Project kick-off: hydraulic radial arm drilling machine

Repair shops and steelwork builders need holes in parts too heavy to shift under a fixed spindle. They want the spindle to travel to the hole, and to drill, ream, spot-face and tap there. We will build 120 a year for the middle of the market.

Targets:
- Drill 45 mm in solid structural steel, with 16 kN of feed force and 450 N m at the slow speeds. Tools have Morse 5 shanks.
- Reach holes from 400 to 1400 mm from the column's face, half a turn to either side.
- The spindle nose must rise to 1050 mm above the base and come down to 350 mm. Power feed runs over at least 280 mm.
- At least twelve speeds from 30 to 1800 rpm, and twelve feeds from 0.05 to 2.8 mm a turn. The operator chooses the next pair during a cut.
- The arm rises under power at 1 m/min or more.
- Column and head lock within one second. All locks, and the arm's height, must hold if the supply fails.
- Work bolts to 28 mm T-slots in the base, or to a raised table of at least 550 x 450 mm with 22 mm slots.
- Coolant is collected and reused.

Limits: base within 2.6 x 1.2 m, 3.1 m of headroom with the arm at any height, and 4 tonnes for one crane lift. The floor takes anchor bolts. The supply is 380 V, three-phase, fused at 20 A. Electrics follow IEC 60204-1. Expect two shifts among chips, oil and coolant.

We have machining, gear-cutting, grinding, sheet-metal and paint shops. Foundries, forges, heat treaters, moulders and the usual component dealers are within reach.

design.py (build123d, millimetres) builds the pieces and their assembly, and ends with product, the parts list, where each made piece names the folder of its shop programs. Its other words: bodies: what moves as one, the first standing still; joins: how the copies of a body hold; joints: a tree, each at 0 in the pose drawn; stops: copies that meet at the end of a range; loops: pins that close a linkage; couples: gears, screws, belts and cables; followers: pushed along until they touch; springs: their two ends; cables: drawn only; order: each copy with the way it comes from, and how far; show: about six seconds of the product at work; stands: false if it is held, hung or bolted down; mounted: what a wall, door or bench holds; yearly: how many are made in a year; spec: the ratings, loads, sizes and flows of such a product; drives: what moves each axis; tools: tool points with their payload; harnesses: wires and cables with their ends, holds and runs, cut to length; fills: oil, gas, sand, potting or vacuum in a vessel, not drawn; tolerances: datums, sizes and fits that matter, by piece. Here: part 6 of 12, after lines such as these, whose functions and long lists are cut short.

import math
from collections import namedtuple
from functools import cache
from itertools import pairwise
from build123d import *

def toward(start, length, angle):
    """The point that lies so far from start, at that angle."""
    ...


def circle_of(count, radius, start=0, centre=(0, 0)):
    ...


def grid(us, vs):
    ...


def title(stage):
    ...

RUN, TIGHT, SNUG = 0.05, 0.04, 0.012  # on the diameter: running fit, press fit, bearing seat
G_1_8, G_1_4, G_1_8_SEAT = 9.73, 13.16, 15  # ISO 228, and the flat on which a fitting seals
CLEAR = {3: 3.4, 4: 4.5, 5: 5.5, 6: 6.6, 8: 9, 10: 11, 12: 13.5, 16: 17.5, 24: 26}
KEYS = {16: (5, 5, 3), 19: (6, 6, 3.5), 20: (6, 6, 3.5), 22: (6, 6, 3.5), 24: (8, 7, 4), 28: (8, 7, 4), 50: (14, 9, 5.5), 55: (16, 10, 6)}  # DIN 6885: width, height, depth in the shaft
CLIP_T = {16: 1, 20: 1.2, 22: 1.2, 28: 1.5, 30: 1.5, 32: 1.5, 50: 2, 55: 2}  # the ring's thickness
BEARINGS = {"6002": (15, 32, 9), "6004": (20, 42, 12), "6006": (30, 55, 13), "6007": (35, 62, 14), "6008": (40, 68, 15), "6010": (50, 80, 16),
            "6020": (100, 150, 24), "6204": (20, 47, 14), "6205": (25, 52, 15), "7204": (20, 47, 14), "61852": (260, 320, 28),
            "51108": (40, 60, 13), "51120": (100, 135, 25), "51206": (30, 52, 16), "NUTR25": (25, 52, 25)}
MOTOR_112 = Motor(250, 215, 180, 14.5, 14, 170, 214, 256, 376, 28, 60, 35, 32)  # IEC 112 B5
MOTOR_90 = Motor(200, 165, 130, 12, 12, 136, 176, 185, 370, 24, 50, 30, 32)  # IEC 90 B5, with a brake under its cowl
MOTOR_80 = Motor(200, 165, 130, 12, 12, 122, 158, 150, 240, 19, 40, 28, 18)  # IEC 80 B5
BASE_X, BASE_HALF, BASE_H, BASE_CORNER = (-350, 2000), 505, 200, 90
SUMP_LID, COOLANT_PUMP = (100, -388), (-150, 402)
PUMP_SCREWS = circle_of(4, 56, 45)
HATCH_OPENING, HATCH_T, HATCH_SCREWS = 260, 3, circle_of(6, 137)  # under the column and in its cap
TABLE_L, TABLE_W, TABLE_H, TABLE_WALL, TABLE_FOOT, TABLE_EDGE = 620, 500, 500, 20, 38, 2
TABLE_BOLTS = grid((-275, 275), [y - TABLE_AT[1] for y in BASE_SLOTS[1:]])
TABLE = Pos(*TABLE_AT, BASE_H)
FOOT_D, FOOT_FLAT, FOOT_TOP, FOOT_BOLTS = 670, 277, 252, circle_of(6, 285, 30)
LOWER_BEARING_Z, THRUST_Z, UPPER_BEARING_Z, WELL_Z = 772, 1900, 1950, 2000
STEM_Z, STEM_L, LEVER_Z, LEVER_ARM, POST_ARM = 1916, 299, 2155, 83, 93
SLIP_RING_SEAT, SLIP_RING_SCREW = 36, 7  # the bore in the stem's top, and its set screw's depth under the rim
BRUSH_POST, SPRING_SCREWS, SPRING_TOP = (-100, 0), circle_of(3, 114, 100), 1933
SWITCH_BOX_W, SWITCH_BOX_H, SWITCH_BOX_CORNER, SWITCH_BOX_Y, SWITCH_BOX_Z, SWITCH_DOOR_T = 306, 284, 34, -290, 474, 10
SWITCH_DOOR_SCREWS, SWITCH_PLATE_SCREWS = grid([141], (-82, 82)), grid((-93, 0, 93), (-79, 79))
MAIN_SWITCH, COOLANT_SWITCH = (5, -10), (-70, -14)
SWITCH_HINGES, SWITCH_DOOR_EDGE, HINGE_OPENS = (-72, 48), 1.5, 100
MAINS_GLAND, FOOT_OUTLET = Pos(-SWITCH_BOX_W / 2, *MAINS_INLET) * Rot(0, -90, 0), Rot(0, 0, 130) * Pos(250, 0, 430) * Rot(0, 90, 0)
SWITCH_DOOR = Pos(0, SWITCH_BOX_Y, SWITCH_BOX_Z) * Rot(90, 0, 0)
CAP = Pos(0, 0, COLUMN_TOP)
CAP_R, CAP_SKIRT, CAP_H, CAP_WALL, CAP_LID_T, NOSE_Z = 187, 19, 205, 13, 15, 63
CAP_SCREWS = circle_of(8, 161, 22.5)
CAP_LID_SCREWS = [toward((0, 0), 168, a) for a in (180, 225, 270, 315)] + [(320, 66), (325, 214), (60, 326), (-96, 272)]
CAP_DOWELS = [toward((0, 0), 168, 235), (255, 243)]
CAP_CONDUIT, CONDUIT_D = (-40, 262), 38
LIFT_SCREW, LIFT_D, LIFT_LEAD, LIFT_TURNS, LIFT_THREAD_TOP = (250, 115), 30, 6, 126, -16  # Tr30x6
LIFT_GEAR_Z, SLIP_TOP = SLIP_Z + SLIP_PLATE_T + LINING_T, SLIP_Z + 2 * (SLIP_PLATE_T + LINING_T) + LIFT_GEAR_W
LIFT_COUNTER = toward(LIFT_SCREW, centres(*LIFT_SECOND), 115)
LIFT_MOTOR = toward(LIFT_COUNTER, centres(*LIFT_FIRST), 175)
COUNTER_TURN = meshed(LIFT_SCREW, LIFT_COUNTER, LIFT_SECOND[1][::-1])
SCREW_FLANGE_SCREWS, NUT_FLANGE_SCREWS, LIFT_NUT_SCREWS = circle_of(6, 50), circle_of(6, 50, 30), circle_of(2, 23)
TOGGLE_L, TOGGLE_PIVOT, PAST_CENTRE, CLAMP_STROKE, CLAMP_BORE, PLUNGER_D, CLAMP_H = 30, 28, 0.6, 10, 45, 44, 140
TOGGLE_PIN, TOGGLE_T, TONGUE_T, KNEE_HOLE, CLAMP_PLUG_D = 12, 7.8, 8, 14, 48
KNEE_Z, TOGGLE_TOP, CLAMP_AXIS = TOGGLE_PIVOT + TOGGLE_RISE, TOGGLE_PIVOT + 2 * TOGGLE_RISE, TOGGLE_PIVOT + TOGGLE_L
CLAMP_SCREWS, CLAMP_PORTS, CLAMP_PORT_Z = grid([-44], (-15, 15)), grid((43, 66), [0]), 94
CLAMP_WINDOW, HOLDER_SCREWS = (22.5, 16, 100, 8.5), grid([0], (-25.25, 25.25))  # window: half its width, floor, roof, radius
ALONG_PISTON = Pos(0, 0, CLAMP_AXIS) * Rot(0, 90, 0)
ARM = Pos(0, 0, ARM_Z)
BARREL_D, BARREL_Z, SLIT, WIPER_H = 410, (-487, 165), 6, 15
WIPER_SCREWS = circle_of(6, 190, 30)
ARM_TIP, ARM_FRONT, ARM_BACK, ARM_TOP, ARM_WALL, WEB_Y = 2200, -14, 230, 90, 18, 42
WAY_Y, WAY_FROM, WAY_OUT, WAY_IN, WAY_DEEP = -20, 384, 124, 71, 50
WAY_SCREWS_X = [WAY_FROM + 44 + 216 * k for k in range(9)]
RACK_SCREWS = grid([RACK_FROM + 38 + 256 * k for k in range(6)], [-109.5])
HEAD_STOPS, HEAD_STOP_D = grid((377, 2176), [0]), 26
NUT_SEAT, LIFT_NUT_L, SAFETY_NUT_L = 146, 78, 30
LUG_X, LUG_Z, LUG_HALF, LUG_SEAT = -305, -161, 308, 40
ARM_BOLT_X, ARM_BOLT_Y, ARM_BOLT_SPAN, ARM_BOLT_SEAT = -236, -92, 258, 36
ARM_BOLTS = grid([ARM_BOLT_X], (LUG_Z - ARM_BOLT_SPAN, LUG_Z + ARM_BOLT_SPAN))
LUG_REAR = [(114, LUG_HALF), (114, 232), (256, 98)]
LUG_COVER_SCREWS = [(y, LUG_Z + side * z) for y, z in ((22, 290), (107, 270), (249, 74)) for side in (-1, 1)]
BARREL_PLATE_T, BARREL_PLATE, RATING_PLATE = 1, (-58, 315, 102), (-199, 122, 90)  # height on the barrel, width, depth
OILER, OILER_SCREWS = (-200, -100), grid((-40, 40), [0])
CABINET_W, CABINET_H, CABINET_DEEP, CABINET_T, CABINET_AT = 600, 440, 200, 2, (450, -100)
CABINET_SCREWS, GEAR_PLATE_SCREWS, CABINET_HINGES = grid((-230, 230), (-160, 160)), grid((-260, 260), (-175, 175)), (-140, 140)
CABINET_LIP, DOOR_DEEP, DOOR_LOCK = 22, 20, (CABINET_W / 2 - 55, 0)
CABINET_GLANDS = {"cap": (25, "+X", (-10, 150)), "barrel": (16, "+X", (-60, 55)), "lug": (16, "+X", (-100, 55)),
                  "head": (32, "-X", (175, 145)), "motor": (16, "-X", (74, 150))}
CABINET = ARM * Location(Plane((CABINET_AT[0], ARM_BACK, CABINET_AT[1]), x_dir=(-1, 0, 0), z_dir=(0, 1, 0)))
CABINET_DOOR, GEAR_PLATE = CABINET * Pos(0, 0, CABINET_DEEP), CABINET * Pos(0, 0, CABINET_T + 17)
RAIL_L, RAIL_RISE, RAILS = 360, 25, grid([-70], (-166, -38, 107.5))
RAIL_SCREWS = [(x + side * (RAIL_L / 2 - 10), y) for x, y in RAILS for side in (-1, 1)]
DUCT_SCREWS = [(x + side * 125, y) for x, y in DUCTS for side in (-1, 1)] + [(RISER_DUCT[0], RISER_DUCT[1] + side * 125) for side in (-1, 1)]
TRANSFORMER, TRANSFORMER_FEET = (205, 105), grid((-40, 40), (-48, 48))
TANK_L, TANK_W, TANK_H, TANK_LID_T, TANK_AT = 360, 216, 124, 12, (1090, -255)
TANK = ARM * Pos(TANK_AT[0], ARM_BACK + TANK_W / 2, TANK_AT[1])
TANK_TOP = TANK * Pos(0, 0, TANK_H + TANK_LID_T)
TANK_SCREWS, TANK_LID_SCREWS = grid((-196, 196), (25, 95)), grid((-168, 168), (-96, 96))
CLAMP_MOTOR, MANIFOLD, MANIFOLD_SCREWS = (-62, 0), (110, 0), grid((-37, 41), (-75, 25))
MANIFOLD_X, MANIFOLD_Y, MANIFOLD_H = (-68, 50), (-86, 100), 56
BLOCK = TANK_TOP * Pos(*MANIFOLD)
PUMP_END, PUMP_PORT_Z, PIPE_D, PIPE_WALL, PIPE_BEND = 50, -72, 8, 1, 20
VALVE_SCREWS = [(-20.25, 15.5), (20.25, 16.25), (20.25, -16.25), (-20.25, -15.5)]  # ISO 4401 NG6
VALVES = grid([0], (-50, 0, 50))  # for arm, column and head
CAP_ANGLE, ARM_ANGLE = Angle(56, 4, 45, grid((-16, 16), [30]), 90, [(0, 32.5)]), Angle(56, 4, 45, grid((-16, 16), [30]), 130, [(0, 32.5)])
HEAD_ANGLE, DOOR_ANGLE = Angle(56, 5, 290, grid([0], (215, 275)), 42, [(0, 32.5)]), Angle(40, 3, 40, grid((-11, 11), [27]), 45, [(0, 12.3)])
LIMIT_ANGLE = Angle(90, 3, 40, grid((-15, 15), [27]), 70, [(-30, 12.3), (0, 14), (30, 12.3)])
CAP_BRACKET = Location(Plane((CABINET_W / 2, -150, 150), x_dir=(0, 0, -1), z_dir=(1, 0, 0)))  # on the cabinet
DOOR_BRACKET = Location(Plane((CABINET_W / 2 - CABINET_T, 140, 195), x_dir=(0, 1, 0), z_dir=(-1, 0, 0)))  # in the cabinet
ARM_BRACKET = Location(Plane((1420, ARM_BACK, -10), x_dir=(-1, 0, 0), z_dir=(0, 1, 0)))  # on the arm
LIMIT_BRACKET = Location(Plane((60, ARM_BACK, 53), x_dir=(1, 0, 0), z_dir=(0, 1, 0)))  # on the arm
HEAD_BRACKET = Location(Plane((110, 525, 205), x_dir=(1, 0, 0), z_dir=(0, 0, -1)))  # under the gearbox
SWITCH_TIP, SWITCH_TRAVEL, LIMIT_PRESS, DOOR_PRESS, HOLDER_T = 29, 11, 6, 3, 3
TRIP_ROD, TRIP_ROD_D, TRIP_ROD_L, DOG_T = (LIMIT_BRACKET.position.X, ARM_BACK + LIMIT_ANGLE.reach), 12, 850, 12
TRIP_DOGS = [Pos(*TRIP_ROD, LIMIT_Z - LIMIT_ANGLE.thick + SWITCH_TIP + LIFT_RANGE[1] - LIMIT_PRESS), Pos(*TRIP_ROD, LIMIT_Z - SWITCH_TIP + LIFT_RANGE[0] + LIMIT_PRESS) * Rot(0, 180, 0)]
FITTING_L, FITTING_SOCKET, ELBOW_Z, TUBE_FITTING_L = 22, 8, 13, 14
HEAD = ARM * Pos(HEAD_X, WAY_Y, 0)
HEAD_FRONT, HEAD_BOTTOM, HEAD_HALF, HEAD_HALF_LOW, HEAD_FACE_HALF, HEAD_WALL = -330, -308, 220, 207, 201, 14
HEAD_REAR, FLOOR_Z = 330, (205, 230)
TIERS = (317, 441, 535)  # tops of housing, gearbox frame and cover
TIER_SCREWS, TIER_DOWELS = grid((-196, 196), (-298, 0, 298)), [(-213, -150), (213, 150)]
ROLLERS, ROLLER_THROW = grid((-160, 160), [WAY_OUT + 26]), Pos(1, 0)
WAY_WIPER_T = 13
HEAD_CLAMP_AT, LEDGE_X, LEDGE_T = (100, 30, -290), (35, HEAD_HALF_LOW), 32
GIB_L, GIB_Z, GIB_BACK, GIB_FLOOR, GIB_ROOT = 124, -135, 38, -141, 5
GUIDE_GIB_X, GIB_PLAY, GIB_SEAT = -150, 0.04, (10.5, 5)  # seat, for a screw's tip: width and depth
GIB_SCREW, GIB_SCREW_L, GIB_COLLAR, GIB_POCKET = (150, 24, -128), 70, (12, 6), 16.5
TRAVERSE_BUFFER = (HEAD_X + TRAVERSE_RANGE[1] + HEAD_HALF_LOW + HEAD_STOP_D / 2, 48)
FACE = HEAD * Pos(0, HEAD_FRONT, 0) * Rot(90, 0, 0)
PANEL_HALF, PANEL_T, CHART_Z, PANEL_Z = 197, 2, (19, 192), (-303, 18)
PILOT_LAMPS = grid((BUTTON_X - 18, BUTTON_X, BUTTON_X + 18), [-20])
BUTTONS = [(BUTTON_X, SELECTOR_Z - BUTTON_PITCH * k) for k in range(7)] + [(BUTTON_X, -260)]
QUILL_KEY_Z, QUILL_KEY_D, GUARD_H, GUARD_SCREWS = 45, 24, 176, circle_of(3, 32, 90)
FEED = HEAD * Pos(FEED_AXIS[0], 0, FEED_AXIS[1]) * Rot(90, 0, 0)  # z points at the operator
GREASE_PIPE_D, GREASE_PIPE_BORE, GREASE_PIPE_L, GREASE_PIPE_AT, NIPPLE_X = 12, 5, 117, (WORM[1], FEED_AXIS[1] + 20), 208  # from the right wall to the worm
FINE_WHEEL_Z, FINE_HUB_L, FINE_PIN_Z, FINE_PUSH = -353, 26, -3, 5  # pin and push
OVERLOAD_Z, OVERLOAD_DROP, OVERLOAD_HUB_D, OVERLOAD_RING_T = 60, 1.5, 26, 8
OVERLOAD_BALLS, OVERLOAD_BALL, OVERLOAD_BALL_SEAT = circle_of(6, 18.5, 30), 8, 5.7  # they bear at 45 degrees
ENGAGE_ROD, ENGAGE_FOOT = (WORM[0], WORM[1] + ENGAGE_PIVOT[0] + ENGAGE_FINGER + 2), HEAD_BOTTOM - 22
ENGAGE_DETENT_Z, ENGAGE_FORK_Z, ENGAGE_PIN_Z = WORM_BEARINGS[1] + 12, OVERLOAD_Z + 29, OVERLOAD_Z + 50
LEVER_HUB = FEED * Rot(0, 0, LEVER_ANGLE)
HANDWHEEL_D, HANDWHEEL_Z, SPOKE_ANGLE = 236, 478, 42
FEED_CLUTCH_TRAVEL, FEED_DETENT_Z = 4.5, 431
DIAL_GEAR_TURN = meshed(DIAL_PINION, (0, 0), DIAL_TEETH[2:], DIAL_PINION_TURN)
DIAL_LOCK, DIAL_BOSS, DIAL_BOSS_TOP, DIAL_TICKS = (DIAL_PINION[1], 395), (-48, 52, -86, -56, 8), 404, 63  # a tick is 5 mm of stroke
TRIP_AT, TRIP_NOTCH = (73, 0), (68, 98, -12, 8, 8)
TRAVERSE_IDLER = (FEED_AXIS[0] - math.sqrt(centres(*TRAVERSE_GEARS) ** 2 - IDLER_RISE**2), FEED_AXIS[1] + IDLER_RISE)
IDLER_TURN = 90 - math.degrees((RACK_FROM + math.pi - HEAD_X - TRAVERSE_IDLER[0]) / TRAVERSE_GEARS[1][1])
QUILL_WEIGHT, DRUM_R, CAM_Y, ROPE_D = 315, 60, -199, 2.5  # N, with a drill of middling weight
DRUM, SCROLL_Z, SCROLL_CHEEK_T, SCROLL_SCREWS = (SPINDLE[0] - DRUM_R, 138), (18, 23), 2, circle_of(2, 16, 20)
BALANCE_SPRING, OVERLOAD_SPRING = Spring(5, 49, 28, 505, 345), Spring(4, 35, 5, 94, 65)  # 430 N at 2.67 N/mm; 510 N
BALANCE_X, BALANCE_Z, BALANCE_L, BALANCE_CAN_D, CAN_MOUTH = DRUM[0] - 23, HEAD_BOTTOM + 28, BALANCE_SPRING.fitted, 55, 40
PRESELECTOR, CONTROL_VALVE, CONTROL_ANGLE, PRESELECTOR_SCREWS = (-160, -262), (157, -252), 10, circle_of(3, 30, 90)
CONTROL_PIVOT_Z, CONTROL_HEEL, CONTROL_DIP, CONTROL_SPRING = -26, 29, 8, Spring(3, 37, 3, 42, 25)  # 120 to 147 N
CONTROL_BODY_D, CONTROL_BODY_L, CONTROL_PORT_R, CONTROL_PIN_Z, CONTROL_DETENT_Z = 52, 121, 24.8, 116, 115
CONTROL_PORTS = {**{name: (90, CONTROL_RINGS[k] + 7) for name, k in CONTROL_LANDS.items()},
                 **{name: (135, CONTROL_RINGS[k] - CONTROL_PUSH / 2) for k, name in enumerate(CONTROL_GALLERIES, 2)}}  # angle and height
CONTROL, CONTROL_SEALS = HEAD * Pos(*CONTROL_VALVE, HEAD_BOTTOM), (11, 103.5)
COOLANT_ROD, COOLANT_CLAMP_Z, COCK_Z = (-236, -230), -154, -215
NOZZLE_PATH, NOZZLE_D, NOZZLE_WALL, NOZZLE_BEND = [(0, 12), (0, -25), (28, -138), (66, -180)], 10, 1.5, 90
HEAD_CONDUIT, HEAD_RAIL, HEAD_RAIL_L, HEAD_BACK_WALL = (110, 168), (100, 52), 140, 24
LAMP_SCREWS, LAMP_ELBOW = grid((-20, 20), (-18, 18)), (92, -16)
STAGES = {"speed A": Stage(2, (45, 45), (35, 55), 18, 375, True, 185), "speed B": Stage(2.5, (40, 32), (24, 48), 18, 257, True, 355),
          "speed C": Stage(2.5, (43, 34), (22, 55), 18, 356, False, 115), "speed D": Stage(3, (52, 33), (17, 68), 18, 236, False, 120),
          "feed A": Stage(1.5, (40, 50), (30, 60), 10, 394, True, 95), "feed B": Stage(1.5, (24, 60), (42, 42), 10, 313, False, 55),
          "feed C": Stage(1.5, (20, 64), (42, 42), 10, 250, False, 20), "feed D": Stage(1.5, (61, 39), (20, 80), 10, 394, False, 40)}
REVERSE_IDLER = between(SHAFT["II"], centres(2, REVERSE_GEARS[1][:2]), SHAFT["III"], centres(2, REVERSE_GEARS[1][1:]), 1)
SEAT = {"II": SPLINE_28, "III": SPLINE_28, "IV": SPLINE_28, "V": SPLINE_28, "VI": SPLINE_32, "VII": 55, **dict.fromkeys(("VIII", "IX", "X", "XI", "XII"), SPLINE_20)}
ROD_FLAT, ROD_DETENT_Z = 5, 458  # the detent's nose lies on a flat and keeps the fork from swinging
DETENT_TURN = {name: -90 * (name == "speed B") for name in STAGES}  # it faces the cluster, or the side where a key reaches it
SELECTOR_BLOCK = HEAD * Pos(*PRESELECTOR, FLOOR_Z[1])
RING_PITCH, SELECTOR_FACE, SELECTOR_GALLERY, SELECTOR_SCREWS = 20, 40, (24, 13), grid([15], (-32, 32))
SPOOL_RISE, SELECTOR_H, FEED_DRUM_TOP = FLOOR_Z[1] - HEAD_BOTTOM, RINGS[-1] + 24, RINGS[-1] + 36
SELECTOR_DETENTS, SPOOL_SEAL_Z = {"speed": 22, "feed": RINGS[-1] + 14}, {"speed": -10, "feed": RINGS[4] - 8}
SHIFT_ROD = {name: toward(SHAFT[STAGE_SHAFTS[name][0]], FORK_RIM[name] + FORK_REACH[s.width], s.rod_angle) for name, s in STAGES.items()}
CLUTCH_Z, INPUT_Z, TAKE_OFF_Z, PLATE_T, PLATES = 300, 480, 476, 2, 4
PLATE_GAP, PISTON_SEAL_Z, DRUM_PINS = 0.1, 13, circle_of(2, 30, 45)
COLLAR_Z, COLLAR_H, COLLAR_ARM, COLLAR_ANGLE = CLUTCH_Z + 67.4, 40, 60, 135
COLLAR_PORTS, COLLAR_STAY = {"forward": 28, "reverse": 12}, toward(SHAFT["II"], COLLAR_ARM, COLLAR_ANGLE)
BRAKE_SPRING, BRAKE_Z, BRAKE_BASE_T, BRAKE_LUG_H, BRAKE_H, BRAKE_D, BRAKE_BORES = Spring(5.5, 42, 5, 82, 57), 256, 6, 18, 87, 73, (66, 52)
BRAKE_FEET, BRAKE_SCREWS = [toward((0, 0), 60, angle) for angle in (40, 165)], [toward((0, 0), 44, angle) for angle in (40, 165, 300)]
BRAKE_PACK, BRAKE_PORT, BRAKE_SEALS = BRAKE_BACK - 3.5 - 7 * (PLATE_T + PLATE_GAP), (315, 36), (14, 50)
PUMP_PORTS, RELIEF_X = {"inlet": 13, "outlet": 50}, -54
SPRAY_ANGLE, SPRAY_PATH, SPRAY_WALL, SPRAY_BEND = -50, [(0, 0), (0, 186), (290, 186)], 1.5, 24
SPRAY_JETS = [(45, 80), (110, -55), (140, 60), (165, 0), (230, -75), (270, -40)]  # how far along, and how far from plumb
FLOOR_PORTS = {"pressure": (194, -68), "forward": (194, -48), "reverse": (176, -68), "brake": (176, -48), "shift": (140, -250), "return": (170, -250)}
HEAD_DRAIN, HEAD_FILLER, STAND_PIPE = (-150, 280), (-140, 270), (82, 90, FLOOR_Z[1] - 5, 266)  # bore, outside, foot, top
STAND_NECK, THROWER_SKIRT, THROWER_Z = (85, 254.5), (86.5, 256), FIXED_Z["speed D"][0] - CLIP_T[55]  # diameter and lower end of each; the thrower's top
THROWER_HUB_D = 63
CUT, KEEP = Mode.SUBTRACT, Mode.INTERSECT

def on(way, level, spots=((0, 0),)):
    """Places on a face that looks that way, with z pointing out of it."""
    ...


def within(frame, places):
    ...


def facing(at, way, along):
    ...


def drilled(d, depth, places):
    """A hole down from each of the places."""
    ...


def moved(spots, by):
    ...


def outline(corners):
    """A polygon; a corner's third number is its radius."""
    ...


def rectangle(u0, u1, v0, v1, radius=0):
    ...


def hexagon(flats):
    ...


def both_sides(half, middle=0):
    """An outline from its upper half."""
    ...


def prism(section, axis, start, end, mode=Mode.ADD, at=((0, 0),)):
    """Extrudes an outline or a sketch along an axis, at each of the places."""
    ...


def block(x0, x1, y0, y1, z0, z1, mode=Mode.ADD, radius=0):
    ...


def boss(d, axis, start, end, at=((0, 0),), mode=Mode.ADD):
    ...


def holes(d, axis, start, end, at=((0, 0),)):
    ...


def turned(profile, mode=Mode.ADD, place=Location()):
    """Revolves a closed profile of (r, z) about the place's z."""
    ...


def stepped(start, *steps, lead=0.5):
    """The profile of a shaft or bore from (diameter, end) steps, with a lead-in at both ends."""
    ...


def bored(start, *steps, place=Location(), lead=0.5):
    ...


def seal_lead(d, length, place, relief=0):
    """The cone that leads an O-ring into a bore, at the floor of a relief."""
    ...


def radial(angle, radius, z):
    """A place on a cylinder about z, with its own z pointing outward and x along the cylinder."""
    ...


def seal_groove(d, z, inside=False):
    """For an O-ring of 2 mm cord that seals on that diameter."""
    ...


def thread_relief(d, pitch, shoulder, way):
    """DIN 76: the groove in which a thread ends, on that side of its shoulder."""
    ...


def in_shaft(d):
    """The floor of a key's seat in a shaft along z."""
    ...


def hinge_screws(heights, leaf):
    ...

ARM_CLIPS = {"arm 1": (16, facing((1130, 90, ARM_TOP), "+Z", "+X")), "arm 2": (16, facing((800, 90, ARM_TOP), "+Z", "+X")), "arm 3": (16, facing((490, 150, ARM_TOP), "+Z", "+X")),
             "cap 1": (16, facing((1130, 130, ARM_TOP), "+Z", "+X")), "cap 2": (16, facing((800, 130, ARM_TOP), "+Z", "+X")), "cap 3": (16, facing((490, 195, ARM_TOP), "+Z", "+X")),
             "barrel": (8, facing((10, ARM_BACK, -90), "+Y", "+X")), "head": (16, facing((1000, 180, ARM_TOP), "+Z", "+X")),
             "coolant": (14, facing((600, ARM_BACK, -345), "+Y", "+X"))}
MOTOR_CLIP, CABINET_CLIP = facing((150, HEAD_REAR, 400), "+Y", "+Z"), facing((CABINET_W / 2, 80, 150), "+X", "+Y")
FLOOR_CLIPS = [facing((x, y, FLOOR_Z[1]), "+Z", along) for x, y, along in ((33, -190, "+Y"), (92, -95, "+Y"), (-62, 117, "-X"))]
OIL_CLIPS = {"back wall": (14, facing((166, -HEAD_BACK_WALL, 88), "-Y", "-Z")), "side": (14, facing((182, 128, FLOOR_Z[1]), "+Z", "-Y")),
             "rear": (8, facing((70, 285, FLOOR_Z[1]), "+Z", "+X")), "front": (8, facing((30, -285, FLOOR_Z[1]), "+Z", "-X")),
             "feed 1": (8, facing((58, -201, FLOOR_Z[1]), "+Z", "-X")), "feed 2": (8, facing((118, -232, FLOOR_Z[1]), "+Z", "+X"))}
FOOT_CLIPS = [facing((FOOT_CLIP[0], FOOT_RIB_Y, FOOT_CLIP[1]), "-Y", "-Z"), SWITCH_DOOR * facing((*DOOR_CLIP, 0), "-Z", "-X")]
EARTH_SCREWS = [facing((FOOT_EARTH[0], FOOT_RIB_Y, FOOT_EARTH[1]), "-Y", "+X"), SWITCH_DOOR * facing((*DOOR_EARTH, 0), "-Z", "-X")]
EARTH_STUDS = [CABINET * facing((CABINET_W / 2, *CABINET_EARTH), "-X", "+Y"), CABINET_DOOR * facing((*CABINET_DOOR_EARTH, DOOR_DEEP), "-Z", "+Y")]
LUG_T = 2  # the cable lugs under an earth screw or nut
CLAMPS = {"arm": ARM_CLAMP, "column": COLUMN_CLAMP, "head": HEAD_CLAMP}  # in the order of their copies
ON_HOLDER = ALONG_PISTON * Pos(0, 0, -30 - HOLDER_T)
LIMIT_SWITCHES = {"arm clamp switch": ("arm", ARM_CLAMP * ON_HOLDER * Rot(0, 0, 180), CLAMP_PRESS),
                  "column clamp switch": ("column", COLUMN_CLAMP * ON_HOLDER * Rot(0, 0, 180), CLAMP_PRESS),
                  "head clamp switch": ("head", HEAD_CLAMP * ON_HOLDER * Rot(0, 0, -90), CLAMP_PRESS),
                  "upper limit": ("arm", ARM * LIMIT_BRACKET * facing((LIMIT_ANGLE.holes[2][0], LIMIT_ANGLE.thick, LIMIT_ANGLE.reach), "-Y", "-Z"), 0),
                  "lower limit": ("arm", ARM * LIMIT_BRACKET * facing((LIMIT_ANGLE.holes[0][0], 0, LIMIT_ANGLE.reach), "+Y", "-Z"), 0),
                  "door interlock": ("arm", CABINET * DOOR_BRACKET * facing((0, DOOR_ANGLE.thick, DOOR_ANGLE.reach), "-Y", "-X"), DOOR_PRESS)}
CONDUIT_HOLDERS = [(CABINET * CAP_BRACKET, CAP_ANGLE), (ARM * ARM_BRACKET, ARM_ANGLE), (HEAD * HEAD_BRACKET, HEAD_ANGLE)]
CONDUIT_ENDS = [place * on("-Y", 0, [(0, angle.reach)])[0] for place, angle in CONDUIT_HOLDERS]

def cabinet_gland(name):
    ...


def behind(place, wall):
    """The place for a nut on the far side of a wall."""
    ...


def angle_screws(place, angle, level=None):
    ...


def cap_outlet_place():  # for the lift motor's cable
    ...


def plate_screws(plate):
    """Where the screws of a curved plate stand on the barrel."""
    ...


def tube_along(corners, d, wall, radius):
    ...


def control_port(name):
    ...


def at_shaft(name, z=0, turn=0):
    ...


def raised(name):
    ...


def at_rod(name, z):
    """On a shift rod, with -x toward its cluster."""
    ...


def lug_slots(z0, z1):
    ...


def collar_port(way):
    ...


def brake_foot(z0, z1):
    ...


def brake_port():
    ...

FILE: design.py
def make_brake_housing():
    with BuildPart() as housing:
        brake_foot(BRAKE_BASE_T, BRAKE_LUG_H)
        boss(BRAKE_D, "Z", BRAKE_LUG_H, BRAKE_H)
        bored(BRAKE_BASE_T, (BRAKE_BORES[0], 26), (BRAKE_BORES[1], 68), (67, BRAKE_H))
        for bore, z in zip(BRAKE_BORES, (BRAKE_BASE_T, 26)):
            seal_lead(bore, 2.5, on("-Z", z)[0])
        lug_slots(69, BRAKE_H)
        holes(CLEAR[6], "Z", BRAKE_BASE_T, BRAKE_LUG_H, BRAKE_SCREWS)
        bored(-8, (G_1_8, 0), (G_1_8_SEAT, 2), place=brake_port(), lead=0)
        holes(3, "Z", 26, BRAKE_PORT[1], [toward((0, 0), 29.5, BRAKE_PORT[0])])
    return housing.part


def make_brake_piston():
    with BuildPart() as piston:
        turned(stepped(BRAKE_BASE_T, (BRAKE_BORES[0] - RUN, 21), (BRAKE_BORES[1] - RUN, BRAKE_PACK)))
        bored(BRAKE_BASE_T, (BRAKE_SPRING.outer + 1, BRAKE_BASE_T + BRAKE_SPRING.fitted), (30, BRAKE_PACK))
        for bore, z in zip(BRAKE_BORES, BRAKE_SEALS):
            seal_groove(bore, z)
    return piston.part


def brake_plates(first):
    return [at_shaft("III", BRAKE_Z + BRAKE_PACK + k * (PLATE_T + PLATE_GAP)) for k in range(first, 7, 2)]


def make_stand_pipe():
    """It keeps the gearbox's oil from running down the spindle."""
    bore, outside, foot, top = STAND_PIPE
    with BuildPart() as pipe:
        turned(stepped(0, (outside + 2 * TIGHT, STAND_NECK[1] - foot), (STAND_NECK[0], top - foot)))
        holes(bore, "Z", 0, top - foot)
    return pipe.part


def make_oil_thrower():
    """Shrunk on shaft VII."""
    bore, outside, skirt, hem = (SEAT["VII"] - TIGHT) / 2, STAND_PIPE[1] / 2, THROWER_SKIRT[0] / 2, THROWER_SKIRT[1] - THROWER_Z
    with BuildPart() as thrower:
        turned([(bore + 0.5, 0), (outside - 0.5, 0), (outside, -0.5), (outside, hem), (skirt, hem), (skirt, -2.5), (THROWER_HUB_D / 2, -2.5), (THROWER_HUB_D / 2, hem), (bore, hem), (bore, -0.5)])
    return thrower.part


def make_suction_strainer():
    with BuildPart() as strainer:
        turned(stepped(-9, (G_1_4, 0), (16, 8), (22, 70)))
        prism(hexagon(19), "Z", 0, 6)
        holes(9, "Z", -9, 68)
        holes(8, "Y", -11, 11, grid([0], range(18, 66, 11)))
    return strainer.part


def make_line_relief_valve():
    """Its stud lies on +x, the outlet on +y, the overflow on top and the adjuster on -x."""
    face = -RELIEF_X - 34
    with BuildPart() as valve:
        block(-15, face, -15, 15, -15, 15)
        boss(G_1_4, "X", face, face + 9)
        prism(hexagon(19), "X", -45, -15)
        holes(6, "X", -3, face + 9)
        for place in on("+Y", 15) + on("+Z", 15):
            bored(-15, (5, -8), (G_1_8, 0), place=place, lead=0)
    return valve.part


def spray_jets():
    return [Pos(x, 0, SPRAY_PATH[1][1]) * Rot(180 + lean, 0, 0) * Pos(0, 0, PIPE_D / 2) for x, lean in SPRAY_JETS]


def make_spray_pipe():
    end, high = SPRAY_PATH[2]
    with BuildPart() as pipe:
        tube_along(SPRAY_PATH, PIPE_D, SPRAY_WALL, SPRAY_BEND)
        drilled(1.5, 3, spray_jets())
        holes(6, "X", end - 10, end, [(0, high)])
    return pipe.part


def rod_of(stage):
    """Two stages lie at one height and have like rods."""
    return "Feed A rod-2" if stage == "feed D" else f"{title(stage)} rod-1"


COLLAR, RELIEF_VALVE = at_shaft("II", COLLAR_Z, COLLAR_ANGLE), at_shaft("I", FLOOR_Z[1] + PUMP_PORTS["outlet"]) * Pos(RELIEF_X, 0)
SPRAY_PIPE = RELIEF_VALVE * Pos(0, 0, 15 + FITTING_L - FITTING_SOCKET) * Rot(0, 0, SPRAY_ANGLE)
TUBE_PORTS = {**{f"valve {name}": CONTROL * control_port(name) for name in CONTROL_PORTS},
              **{f"under {name}": HEAD * on("-Z", FLOOR_Z[0], [at])[0] for name, at in FLOOR_PORTS.items()},
              **{f"floor {name}": HEAD * Pos(*at, FLOOR_Z[1]) for name, at in FLOOR_PORTS.items() if name != "return"},
              **{f"collar {name}": COLLAR * collar_port(name) for name in COLLAR_PORTS},
              "pump": RELIEF_VALVE * on("+Y", 15)[0], "brake": at_shaft("III", BRAKE_Z) * brake_port(), "preselector": SELECTOR_BLOCK * Pos(*SELECTOR_GALLERY, SELECTOR_H)}
# Each detent: the body that carries it, its place, and the copy that its ball drops into.
DETENTS = {**{f"{name} rod": ("head", at_rod(name, ROD_DETENT_Z - raised(name)) * radial(180 + DETENT_TURN[name], ROD_FLAT, 0), rod_of(name)) for name in STAGES},
           "speed dial": ("head", SELECTOR_BLOCK * radial(90, 15, SELECTOR_DETENTS["speed"]), "Speed spool-1"),
           "feed dial": ("head", SELECTOR_BLOCK * radial(90, 15, SELECTOR_DETENTS["feed"]), "Feed drum-1"),
           "control lever": ("head", CONTROL * radial(CONTROL_ANGLE + 180, 15, CONTROL_DETENT_Z), "Control spool-1"),
           "engage rod": ("head", HEAD * Pos(*ENGAGE_ROD) * radial(-90, 4, ENGAGE_DETENT_Z), "Engage rod-1"),
           "feed clutch": ("feed shaft", LEVER_HUB * radial(-90, 28, FEED_DETENT_Z), "Feed clutch-1")}


# ================================================================ coolant pipe and lamp
def make_pipe_clamp():
    """Along z from the head's side; the coolant rod slides through it."""
    with BuildPart() as clamp:
        turned(stepped(-14, (12, 0), (24, 40), lead=1.5))
        thread_relief(12, 1.75, 0, -1)
        holes(14.1, "X", -12, 12, [(0, 20)])
        holes(6, "Z", 20, 40)
    return clamp.part


def make_coolant_rod():
    with BuildPart() as rod:
        turned(stepped(-10, (10, 0), (14, 358), lead=1))
        thread_relief(10, 1.5, 0, -1)
    return rod.part


def make_coolant_cock(part):
    """z = 0 is its top, where the rod is screwed in."""
    with BuildPart() as cock:
        if part == "body":
            block(-14, 14, -14, 14, -44, 0, radius=3)
            prism(hexagon(24), "Z", -67, -44)
            boss(18, "X", -26, -14, [(0, -27)])
            boss(12, "X", -48, -26, [(0, -27)])
            holes(10, "Z", -12, 0)
            holes(8, "X", -48, 0, [(0, -27)])
            bored(-67, (10, -55), (8, -27), lead=0)
            holes(14, "Y", -14, 10, [(0, -27)])
        else:
            turned(stepped(-10, (14 - RUN, 14.05), (22, 30)), place=Pos(0, 0, -27) * Rot(90, 0, 0))
            holes(8, "X", -8, 0, [(0, -27)])
            holes(7.5, "Z", -35, -27)
    return cock.part


def make_coolant_nozzle():
    with BuildPart() as nozzle:
        tube_along(NOZZLE_PATH, NOZZLE_D, NOZZLE_WALL, NOZZLE_BEND)
    return nozzle.part


def make_nozzle_tip():
    """Silver-soldered on the pipe's end."""
    with BuildPart() as tip:
        turned([(0, -8), (6.5, -8), (6.5, 8), (3.5, 94), (0, 94)])
        bored(-8, (NOZZLE_D + 0.1, 0), (6, 52), (4, 94), lead=0)
    return tip.part


def make_lamp(part):
    """x = 0 is the pad on the head's side."""
    with BuildPart() as lamp:
        if part == "arm":
            prism(rectangle(-28, 28, -26, 26, 5), "X", 0, 6)
            prism(both_sides([(6, 24), (24, 15), (50, 15, 5)]), "Y", -12, 12)
            boss(9, "Y", -15, 15, grid([40], (-7, 7)))
            boss(20, "X", 50, LAMP_ELBOW[0])
            block(LAMP_ELBOW[0] - 24, LAMP_ELBOW[0] + 20, 0, 12, -40, 12, CUT)
            boss(34, "Y", -12, 0, [LAMP_ELBOW])
            boss(16, "Y", -18, -12, [LAMP_ELBOW])
            boss(8 - RUN, "Y", 0, 12, [LAMP_ELBOW])
            holes(CLEAR[5], "X", 0, 6, LAMP_SCREWS)
        else:
            shade = Pos(LAMP_ELBOW[0] + 82, -22, LAMP_ELBOW[1] - 2) * Location(Plane((0, 0, 0), z_dir=(-0.42, 0.68, -0.6)))
            turned([(0, 0), (38, 0, 5), (43, 12), (43, 92), (49, 96), (49, 112), (43, 112), (41, 106), (0, 106)], place=shade)
            for k in range(12):
                extrude((shade * Pos(0, 0, 14) * Rot(0, 0, 30 * k) * outline(rectangle(41, 46, -2, 2))).faces(), 80)
            boss(30, "Y", 0.05, 12, [LAMP_ELBOW])
            prism(moved([(0, 9), (0, -9), (34, -40), (46, -26)], LAMP_ELBOW), "Y", 0.05, 12)
            prism([(LAMP_ELBOW[0] + x, LAMP_ELBOW[1] + z, r) for x, z, r in ((85, -38, 0), (108, -46, 0), (132, -20, 3), (138, -36, 3), (102, -78, 3), (92, -68, 3), (100, -56, 0), (80, -48, 0))], "Y", -14, -2)
            hose = Pos(LAMP_ELBOW[0] - 26, 19, LAMP_ELBOW[1] - 4) * Location(Plane((0, 0, 0), z_dir=(0.6, 0.1, -0.8)))  # the ribbed sleeve of its lead
            turned(stepped(0, *((12 - 2 * (k % 2), 2.5 * (k + 1)) for k in range(30))), place=hose)
            holes(8, "Y", 0, 12, [LAMP_ELBOW])
    return lamp.part


# ================================================================ places of the units
OVER = Rot(180, 0, 0)
LID, LIFT_NUT, SLIP_RING, COLUMN_LEVER = CAP * Pos(0, 0, CAP_H - CAP_LID_T), ARM * Pos(*LIFT_SCREW, NUT_SEAT), Pos(0, 0, STEM_Z + STEM_L), Pos(0, 0, LEVER_Z)
SCREW_AXIS, COUNTER_AXIS = CAP * Pos(*LIFT_SCREW), CAP * Pos(*LIFT_COUNTER) * Rot(0, 0, COUNTER_TURN)
MOTORS = {"lift": (MOTOR_90, 90, CAP * Pos(*LIFT_MOTOR, CAP_H)), "clamp": (MOTOR_80, 90, TANK_TOP * Pos(*CLAMP_MOTOR)), "spindle": (MOTOR_112, 0, at_shaft("I", TIERS[2]))}  # size, turn of its box, place
LIFT_DRIVE, CLAMP_DRIVE, SPINDLE_DRIVE = (place for _, _, place in MOTORS.values())
WIPERS, YOKE = [ARM * Pos(0, 0, BARREL_Z[1]), ARM * Pos(0, 0, BARREL_Z[0]) * OVER], ARM * Pos(ARM_BOLT_X, LUG_SEAT, LUG_Z)
BUFFERS = within(ARM, on("-Y", ARM_FRONT, HEAD_STOPS) + on("+Z", ARM_TOP, [TRAVERSE_BUFFER]))
SUMP_PUMP, HAND_OILER = Pos(*COOLANT_PUMP, BASE_H), ARM * Pos(OILER[0], LUG_REAR[2][0], OILER[1])
CAM_SWITCHES = within(SWITCH_DOOR, on("+Z", SWITCH_DOOR_T + PANEL_T, [MAIN_SWITCH, COOLANT_SWITCH]))
HINGES = [SWITCH_DOOR * Pos(-SWITCH_BOX_W / 2, y) for y in SWITCH_HINGES] + [CABINET_DOOR * Pos(-CABINET_W / 2, y) for y in CABINET_HINGES]
LOCK, TANK_RIM, CLAMP_PUMP = CABINET_DOOR * Pos(*DOOR_LOCK, DOOR_DEEP), TANK * Pos(0, 0, TANK_H), TANK * Pos(*CLAMP_MOTOR, TANK_H)
SOLENOIDS = within(BLOCK, on("+Z", MANIFOLD_H, VALVES))
GLANDS = {"mains": (25, "frame", MAINS_GLAND), "coolant": (16, "frame", FOOT_OUTLET), "lift": (16, "column", CAP * cap_outlet_place()),
          **{name: (d, "arm", CABINET * cabinet_gland(name)) for name, (d, _, _) in CABINET_GLANDS.items()}, "saddle": (32, "head", HEAD * on("+Y", 82, [HEAD_CONDUIT])[0])}
CONDUIT_GLANDS = [CAP * on("-Z", NOSE_Z, [CAP_CONDUIT])[0], *CONDUIT_ENDS]
CLIPS = {"foot": (14, "frame", FOOT_CLIPS[0]), "switch door": (14, "switch door", FOOT_CLIPS[1]), "cabinet": (16, "arm", CABINET * CABINET_CLIP),
         **{name: (bore, "arm", ARM * place) for name, (bore, place) in ARM_CLIPS.items()}, "motor": (8, "head", HEAD * MOTOR_CLIP),
         **{f"floor {k}": (bore, "head", HEAD * place) for k, (bore, place) in enumerate(zip((14, 14, 8), FLOOR_CLIPS), 1)}, **{name: (bore, "head", HEAD * place) for name, (bore, place) in OIL_CLIPS.items()}}
QUILL, WORM_FLANGE, SELECTOR, OIL_PUMP, BRAKE = at_shaft("VII"), at_shaft("XII", HEAD_BOTTOM), HEAD * Pos(*PRESELECTOR, HEAD_BOTTOM), at_shaft("I", FLOOR_Z[1]), at_shaft("III", BRAKE_Z)
QUILL_KEY, BALANCE, DRUM_STUD = QUILL * Pos(0, 0, QUILL_KEY_Z) * Rot(90, 0, 0), HEAD * Pos(BALANCE_X, CAM_Y, BALANCE_Z), HEAD * on("-Y", -175, [DRUM])[0]
ROLLER_PINS, WAY_WIPERS = within(HEAD, on("+Y", 0, ROLLERS)), [HEAD * Pos(side * (HEAD_HALF_LOW + WAY_WIPER_T / 2), 0, WAY_OUT) for side in (-1, 1)]
IDLER_BRACKET, IDLER_STUD, REVERSE_STUD = HEAD * Pos(TRAVERSE_IDLER[0], 0), HEAD * on("+Y", 28, [TRAVERSE_IDLER])[0], HEAD * Pos(*REVERSE_IDLER, FLOOR_Z[1])
RACK_IDLER, HANDWHEEL = HEAD * on("-Y", 56.1, [TRAVERSE_IDLER])[0] * Rot(0, 0, IDLER_TURN), FEED * Pos(0, 0, HANDWHEEL_Z) * Rot(0, 0, SPOKE_ANGLE)
CONTROL_SPOOL = CONTROL * Rot(0, 0, CONTROL_ANGLE)
CONTROL_LEVER, ENGAGE_FORK, FINE_WHEEL = CONTROL_SPOOL * Pos(0, 0, CONTROL_PIVOT_Z) * Rot(90, 0, 0), HEAD * Pos(*ENGAGE_ROD, ENGAGE_FORK_Z), at_shaft("XII", FINE_WHEEL_Z)
TRIP_SHAFT, DIAL_GEAR, DIAL_LOCK_SCREW = FEED * Pos(*TRIP_AT), FEED * Rot(0, 0, DIAL_GEAR_TURN), FEED * on("+X", DIAL_BOSS[1], [DIAL_LOCK])[0]
PIPE_CLAMP, COCK = HEAD * facing((-216, COOLANT_ROD[1], COOLANT_CLAMP_Z), "-X", "+Z"), HEAD * Pos(*COOLANT_ROD, COCK_Z)
PUSH_BUTTONS, SIGNAL_LAMPS = (within(FACE, on("+Z", 2 * PANEL_T, spots)) for spots in (BUTTONS, PILOT_LAMPS))
CLAMP_CARRIERS, OVERLOAD_SEAT = list(enumerate(CLAMPS, 1)), OVERLOAD_Z - OVERLOAD_BALL / 2 - OVERLOAD_RING_T - OVERLOAD_SPRING.fitted
PLUNGERS = dict(zip(CLAMPS, ("Plunger-1", "Plunger-2", "Head plunger-1")))
CLAMP_GIB, GUIDE_GIB, GIB_SETTER = HEAD * Pos(*HEAD_CLAMP_AT[:2], GIB_Z), HEAD * Pos(GUIDE_GIB_X, HEAD_CLAMP_AT[1], GIB_Z - GIB_PLAY), HEAD * facing(GIB_SCREW, "+X", "+Z")
GREASE_PIPE = HEAD * on("+X", NIPPLE_X, [GREASE_PIPE_AT])[0]

CYLINDERS = {name: f"{title(name[:-2])} cylinder-{k % 4 + 1}" for k, name in enumerate(STAGES)}
FORKS = {"speed A": "Speed fork-1", "speed B": "Cranked fork-1", "speed C": "Speed fork-2", "speed D": "Cranked fork-2", **{f"feed {s}": f"Feed fork-{k}" for k, s in enumerate("ABCD", 1)}}
SPEED_STAGES, FEED_STAGES = list(STAGES)[:4], list(STAGES)[4:]


def lifted(places, z):
    return [place * Pos(0, 0, z) for place in places]


def shaft_copy(name):
    return "Spindle sleeve-1" if name == "VII" else f"Shaft {name}-1"


# ================================================================ screws, nuts, pins, keys, rings and bearings
Fixing = namedtuple("Fixing", "piece body places length seat copies")
FIXINGS = {}


def seats(piece):
    return [place for fixing in FIXINGS.values() if fixing.piece == piece for place in fixing.places]


def fix(use, piece, body, places, length, seat=None):
    """Enters the standard parts of one use. length: how far they are drawn to come free; seat: the copy that they are pressed in or on."""
    first = len(seats(piece)) + 1
    FIXINGS[use] = Fixing(piece, body, places, length, seat, [f"{piece}-{first + k}" for k in range(len(places))])


def screws(use, kind, d, length, body, places):
    fix(use, f"{kind} M{d}x{length}", body, places, length)


def pins(use, d, length, body, middles, seat, kind="Pin"):
    fix(use, f"{kind} {d}x{length}", body, lifted(middles, -length / 2), length, seat)


def key(use, d, length, body, place, seat):
    fix(use, "Key {}x{}x{}".format(*KEYS[d][:2], length), body, [place * in_shaft(d)], KEYS[d][1], seat)


def circlips(use, d, body, places):
    fix(use, f"Circlip {d}", body, places, d)


def o_rings(use, bore, cord, body, places):
    fix(use, f"O-ring {bore}x{cord}", body, places, bore)


def bearings(use, number, places, inner, outer):
    """inner, outer: the ring's body, and the copy that it is pressed on or in."""
    for ring, (body, seat) in (("inner", inner), ("outer", outer)):
        fix(f"{use} {ring}", f"Bearing {number} {ring}", body, places, BEARINGS[number][2], seat)


CAP_SCREW, PAN_SCREW, HEX_BOLT, SET_SCREW = "Cap screw", "Pan screw", "Hex bolt", "Set screw"

# base and foot
screws("coolant pump", CAP_SCREW, 6, 20, "frame", within(SUMP_PUMP, on("+Z", 8, PUMP_SCREWS)))
screws("sump hatch", PAN_SCREW, 5, 10, "frame", on("+Z", BASE_H + HATCH_T, HATCH_SCREWS))
screws("foot", HEX_BOLT, 24, 90, "frame", on("+Z", FOOT_TOP, FOOT_BOLTS))
fix("table washers", "Washer M24", "frame", within(TABLE, on("+Z", TABLE_FOOT, TABLE_BOLTS)), 4)
screws("table", HEX_BOLT, 24, 90, "frame", lifted(seats("Washer M24"), 4))
for k, place in enumerate(within(SWITCH_DOOR, on("+Z", SWITCH_DOOR_T, SWITCH_DOOR_SCREWS)), 1):
    screws(f"door screw {k}", PAN_SCREW, 5, 20, f"door screw {k}", [place])
screws("switch plate", PAN_SCREW, 4, 10, "switch door", within(SWITCH_DOOR, on("+Z", SWITCH_DOOR_T + PANEL_T, SWITCH_PLATE_SCREWS)))
fix("switch nuts", "Ring nut M22", "switch door", [behind(place, PANEL_T) for place in CAM_SWITCHES], 26)
for door, post, place, wide, heights in (("switch door", "frame", SWITCH_DOOR, SWITCH_BOX_W, SWITCH_HINGES), ("cabinet door", "arm", CABINET_DOOR, CABINET_W, CABINET_HINGES)):
    for leaf, body in (("fixed", post), ("moving", door)):
        screws(f"{door} {leaf} leaves", PAN_SCREW, 4, 10, body, within(place, on("-X", -wide / 2 - 4, hinge_screws(heights, leaf))))
for body, place in zip(("frame", "switch door"), lifted(EARTH_SCREWS, LUG_T)):
    screws(f"{body} earth", PAN_SCREW, 5, 10, body, [place])
for name, (d, body, place) in GLANDS.items():
    fix(f"{name} gland", f"Cable gland M{d}", body, [place], 12)
for name, (bore, body, place) in CLIPS.items():
    fix(f"{name} clip", f"Clip {bore}", body, [place], 5)
    screws(f"{name} clip screw", *((CAP_SCREW, 6, 16) if name == "cabinet" else (PAN_SCREW, 5, 10)), body, lifted([place], 1.4))

# column and clamps
bearings("lower column", "61852", [Pos(0, 0, LOWER_BEARING_Z)], ("frame", "Inner column-1"), ("column", None))
bearings("column thrust", "51120", [Pos(0, 0, THRUST_Z)], ("frame", "Inner column-1"), ("column", None))
bearings("upper column", "6020", [Pos(0, 0, UPPER_BEARING_Z)], ("frame", "Inner column-1"), ("column", None))
screws("plate spring", CAP_SCREW, 10, 55, "column", on("+Z", SPRING_TOP + 55, SPRING_SCREWS))
pins("column lever", 12, 55, "column lever", within(COLUMN_LEVER, on("+X", 0, [(POST_ARM, 0)])), "Column lever-1", "Hardened pin")
fix("stem nuts", "Slotted nut KM12", "frame", [COLUMN_LEVER * Pos(0, 0, z) for z in (25, 36)], 40)
for k, name in CLAMP_CARRIERS:
    clamp = CLAMPS[name]
    screws(f"{name} clamp", CAP_SCREW, 10, 30, name, within(clamp, on("+Z", CLAMP_WINDOW[1], CLAMP_SCREWS)))
    screws(f"{name} holder", CAP_SCREW, 4, 12, name, within(clamp * ON_HOLDER, on("-Z", 0, HOLDER_SCREWS)))
    pins(f"{name} pivot", TOGGLE_PIN, 55, name, within(clamp, on("+Y", 0, [(0, TOGGLE_PIVOT)])), f"Clamp body-{k}", "Hardened pin")
    pins(f"{name} knee", TOGGLE_PIN, 40, f"{name} lower toggles", within(clamp, on("+Y", 0, [(-PAST_CENTRE, KNEE_Z)])), f"Toggle-{4 * k - 3}", "Hardened pin")
    pins(f"{name} top pin", TOGGLE_PIN, 40, f"{name} upper toggles", within(clamp, on("+Y", 0, [(0, TOGGLE_TOP)])), f"Toggle-{4 * k - 1}", "Hardened pin")
    o_rings(f"{name} rod seal", 25, 2.5, name, lifted([clamp * ALONG_PISTON], 34.7))
    o_rings(f"{name} piston seal", CLAMP_BORE - 5, 3, f"{name} clamp piston", lifted([clamp * ALONG_PISTON], 49))
for name, (body, place, _) in LIMIT_SWITCHES.items():
    fix(f"{name} nut", "Thin nut M12x1", body, lifted([place], HOLDER_T), SWITCH_TIP)

# cap and lift drive
screws("cap", CAP_SCREW, 10, 30, "column", within(CAP, on("+Z", 15, CAP_SCREWS)))
screws("cap lid", CAP_SCREW, 8, 20, "column", within(LID, on("+Z", 6, CAP_LID_SCREWS)))
pins("lid dowels", 8, 24, "column", within(LID, on("+Z", 0, CAP_DOWELS)), "Cap-1")
screws("cap hatch", PAN_SCREW, 5, 10, "column", within(LID, on("+Z", CAP_LID_T + HATCH_T, HATCH_SCREWS)))
screws("screw flange", CAP_SCREW, 8, 30, "column", within(SCREW_AXIS, on("-Z", NOSE_Z - 15, SCREW_FLANGE_SCREWS)))
screws("slip ring", SET_SCREW, 6, 10, "frame", within(SLIP_RING, on("+X", (SLIP_RING_SEAT - RUN) / 2 + 10, [(0, -SLIP_RING_SCREW)])))
screws("brush post", CAP_SCREW, 6, 16, "column", [SLIP_RING * Pos(*BRUSH_POST, 35)])
screws("trip dogs", SET_SCREW, 6, 10, "column", [dog * on("-X", -TRIP_ROD_D / 2 - 10, [(0, DOG_T / 2)])[0] for dog in TRIP_DOGS])
for (name, (motor, _, place)), body, d, length in zip(MOTORS.items(), ("column", "arm", "head"), (10, 10, 12), (25, 25, 35)):
    screws(f"{name} motor", HEX_BOLT, d, length, body, [place * Rot(0, 0, turn) * Pos(motor.circle / 2, 0, motor.thick) for turn in range(45, 360, 90)])
    key(f"{name} motor key", motor.shaft, motor.key, f"{name} motor", place * Pos(0, 0, -motor.key_at), f"{title(name)} motor shaft-1")
screws("lift pinion", SET_SCREW, 6, 10, "lift motor", within(LIFT_DRIVE, on("-X", -MOTOR_90.shaft / 2 - 10, [(0, -30)])))
bearings("lift screw", "6006", lifted([SCREW_AXIS], NOSE_Z), ("lift screw", None), ("column", "Cap-1"))
bearings("lift thrust", "51206", [SCREW_AXIS * Pos(0, 0, 106) * OVER], ("lift screw", None), ("column", None))
fix("lift screw nuts", "Slotted nut KM6", "lift screw", [SCREW_AXIS * Pos(0, 0, z) for z in (106, 113)], 100)
fix("slip clutch nuts", "Slotted nut KM4", "lift screw", [SCREW_AXIS * Pos(0, 0, SLIP_TOP + 4.8 + z) for z in (0, 6)], 40)
bearings("lower countershaft", "6004", lifted([COUNTER_AXIS], 82), ("lift countershaft", "Lift countershaft-1"), ("column", "Cap-1"))
bearings("upper countershaft", "6002", lifted([COUNTER_AXIS], 178), ("lift countershaft", "Lift countershaft-1"), ("column", None))
key("countershaft key", 22, 18, "lift countershaft", COUNTER_AXIS * Pos(0, 0, 110), "Lift countershaft-1")
circlips("countershaft clip", 22, "lift countershaft", lifted([COUNTER_AXIS], 99 - CLIP_T[22]))

# arm
screws("nut flange", CAP_SCREW, 8, 20, "arm", within(LIFT_NUT, on("+Z", 6, NUT_FLANGE_SCREWS)))
screws("lift nut", CAP_SCREW, 6, 16, "arm", within(LIFT_NUT, on("+Z", 7, LIFT_NUT_SCREWS)))
pins("safety nut", 6, 40, "arm", [LIFT_NUT * Pos(0, 23, -LIFT_NUT_L - 8) * OVER], "Lift nut-1")
screws("upper way", CAP_SCREW, 10, 55, "arm", within(ARM, on("+Z", WAY_IN + 40, grid(WAY_SCREWS_X, [16]))))
screws("lower way", CAP_SCREW, 8, 30, "arm", within(ARM, on("-Z", -WAY_IN - 16, grid(WAY_SCREWS_X, [17]))))
screws("rack", CAP_SCREW, 5, 16, "arm", within(ARM, on("-Y", WEB_Y - 7, RACK_SCREWS)))
screws("inner stop", HEX_BOLT, 12, 35, "arm", lifted(BUFFERS[:1], 20))
screws("outer stops", HEX_BOLT, 12, 35, "arm", lifted(BUFFERS[1:], 20))
screws("wiper rings", CAP_SCREW, 5, 16, "arm", [ring * place for ring in WIPERS for place in on("+Z", 8, WIPER_SCREWS)])
screws("yoke", CAP_SCREW, 8, 50, "arm plunger", within(YOKE, on("+Y", CLAMP_H + 36)))
screws("barrel", HEX_BOLT, 16, 190, "arm plunger", within(ARM, on("-Y", ARM_BOLT_Y, ARM_BOLTS)))
fix("barrel washers", "Washer M16", "arm plunger", within(ARM, on("+Y", LUG_SEAT + 30, ARM_BOLTS)), 3)
fix("barrel nuts", "Lock nut M16", "arm plunger", lifted(seats("Washer M16"), 3), 5)
screws("clamp cover", PAN_SCREW, 5, 10, "arm", within(ARM, on("-X", LUG_X - 3, LUG_COVER_SCREWS)))
screws("barrel plates", PAN_SCREW, 3, 8, "arm", within(ARM, plate_screws(BARREL_PLATE) + plate_screws(RATING_PLATE)))
screws("oiler", CAP_SCREW, 5, 16, "arm", within(HAND_OILER, on("+Y", 6, OILER_SCREWS)))
screws("limit bracket", CAP_SCREW, 6, 16, "arm", angle_screws(ARM * LIMIT_BRACKET, LIMIT_ANGLE))
screws("arm bracket", CAP_SCREW, 6, 16, "arm", angle_screws(ARM * ARM_BRACKET, ARM_ANGLE))

# cabinet and power unit
screws("cabinet", CAP_SCREW, 8, 20, "arm", within(CABINET, on("+Z", CABINET_T, CABINET_SCREWS)))
screws("mounting plate", CAP_SCREW, 6, 16, "arm", within(GEAR_PLATE, on("+Z", 0, GEAR_PLATE_SCREWS)))
screws("rails", PAN_SCREW, 5, 10, "arm", within(GEAR_PLATE, on("+Z", RAIL_RISE + 1, RAIL_SCREWS)))
screws("ducts", PAN_SCREW, 4, 10, "arm", within(GEAR_PLATE, on("+Z", 1.5, DUCT_SCREWS)))
screws("transformer", PAN_SCREW, 5, 10, "arm", within(GEAR_PLATE, on("+Z", 3, moved(TRANSFORMER_FEET, TRANSFORMER))))
for name, place, angle in (("cabinet bracket", CABINET * CAP_BRACKET, CAP_ANGLE), ("interlock bracket", CABINET * DOOR_BRACKET, DOOR_ANGLE)):
    screws(name, CAP_SCREW, 6, 16, "arm", angle_screws(place, angle))
    fix(f"{name} nuts", "Nut M6", "arm", [behind(hole, CABINET_T) for hole in angle_screws(place, angle, 0)], 12)
fix("cabinet clip nut", "Nut M6", "arm", [behind(CABINET * CABINET_CLIP, CABINET_T)], 8)
for body, place in zip(("arm", "cabinet door"), lifted(EARTH_STUDS, CABINET_T + LUG_T)):
    fix(f"{body} earth", "Nut M6", body, [place], 12)
for name, (d, _, _) in CABINET_GLANDS.items():
    fix(f"{name} gland nut", f"Gland nut M{d}", "arm", [behind(GLANDS[name][2], CABINET_T)], 12)
for name, body, place, (_, angle) in zip(("cabinet", "arm", "head"), ("arm", "arm", "head"), CONDUIT_ENDS, CONDUIT_HOLDERS):
    fix(f"{name} conduit nut", "Gland nut M32", body, [behind(place, angle.thick)], 12)
fix("door lock nut", "Ring nut M22", "cabinet door", [behind(LOCK, CABINET_T)], 25)
screws("door lock cam", PAN_SCREW, 5, 10, "door lock", within(LOCK, on("-Z", -25.05)))
screws("tank", CAP_SCREW, 10, 30, "arm", within(TANK, on("+Y", 12 - TANK_W / 2, TANK_SCREWS)))
screws("tank lid", CAP_SCREW, 8, 30, "arm", within(TANK_TOP, on("+Z", 0, TANK_LID_SCREWS)))
screws("clamp pump", CAP_SCREW, 8, 20, "arm", within(CLAMP_PUMP, on("-Z", -10, circle_of(2, 76))))
screws("manifold", CAP_SCREW, 8, 50, "arm", within(BLOCK, on("+Z", 40, MANIFOLD_SCREWS)))
screws("solenoid valves", CAP_SCREW, 5, 50, "arm", [valve * place for valve in SOLENOIDS for place in on("+Z", 42, VALVE_SCREWS)])

# head: housing, rollers, traverse and panels
screws("tiers", CAP_SCREW, 12, 220, "head", within(HEAD, on("+Z", TIERS[2] - 20, TIER_SCREWS)))
for name, z, seat in (("lower dowels", TIERS[0], "Head housing-1"), ("upper dowels", TIERS[1], "Gearbox frame-1")):
    pins(name, 8, 24, "head", within(HEAD, on("+Z", z, TIER_DOWELS)), seat)
screws("rod guides", PAN_SCREW, 5, 10, "head", within(HEAD, on("+Z", TIERS[2] - 11, SHIFT_ROD.values())))
screws("spindle guard", CAP_SCREW, 5, 16, "head", within(QUILL, on("+Z", TIERS[2] + 6, GUARD_SCREWS)))
screws("head bracket", CAP_SCREW, 6, 16, "head", angle_screws(HEAD * HEAD_BRACKET, HEAD_ANGLE))
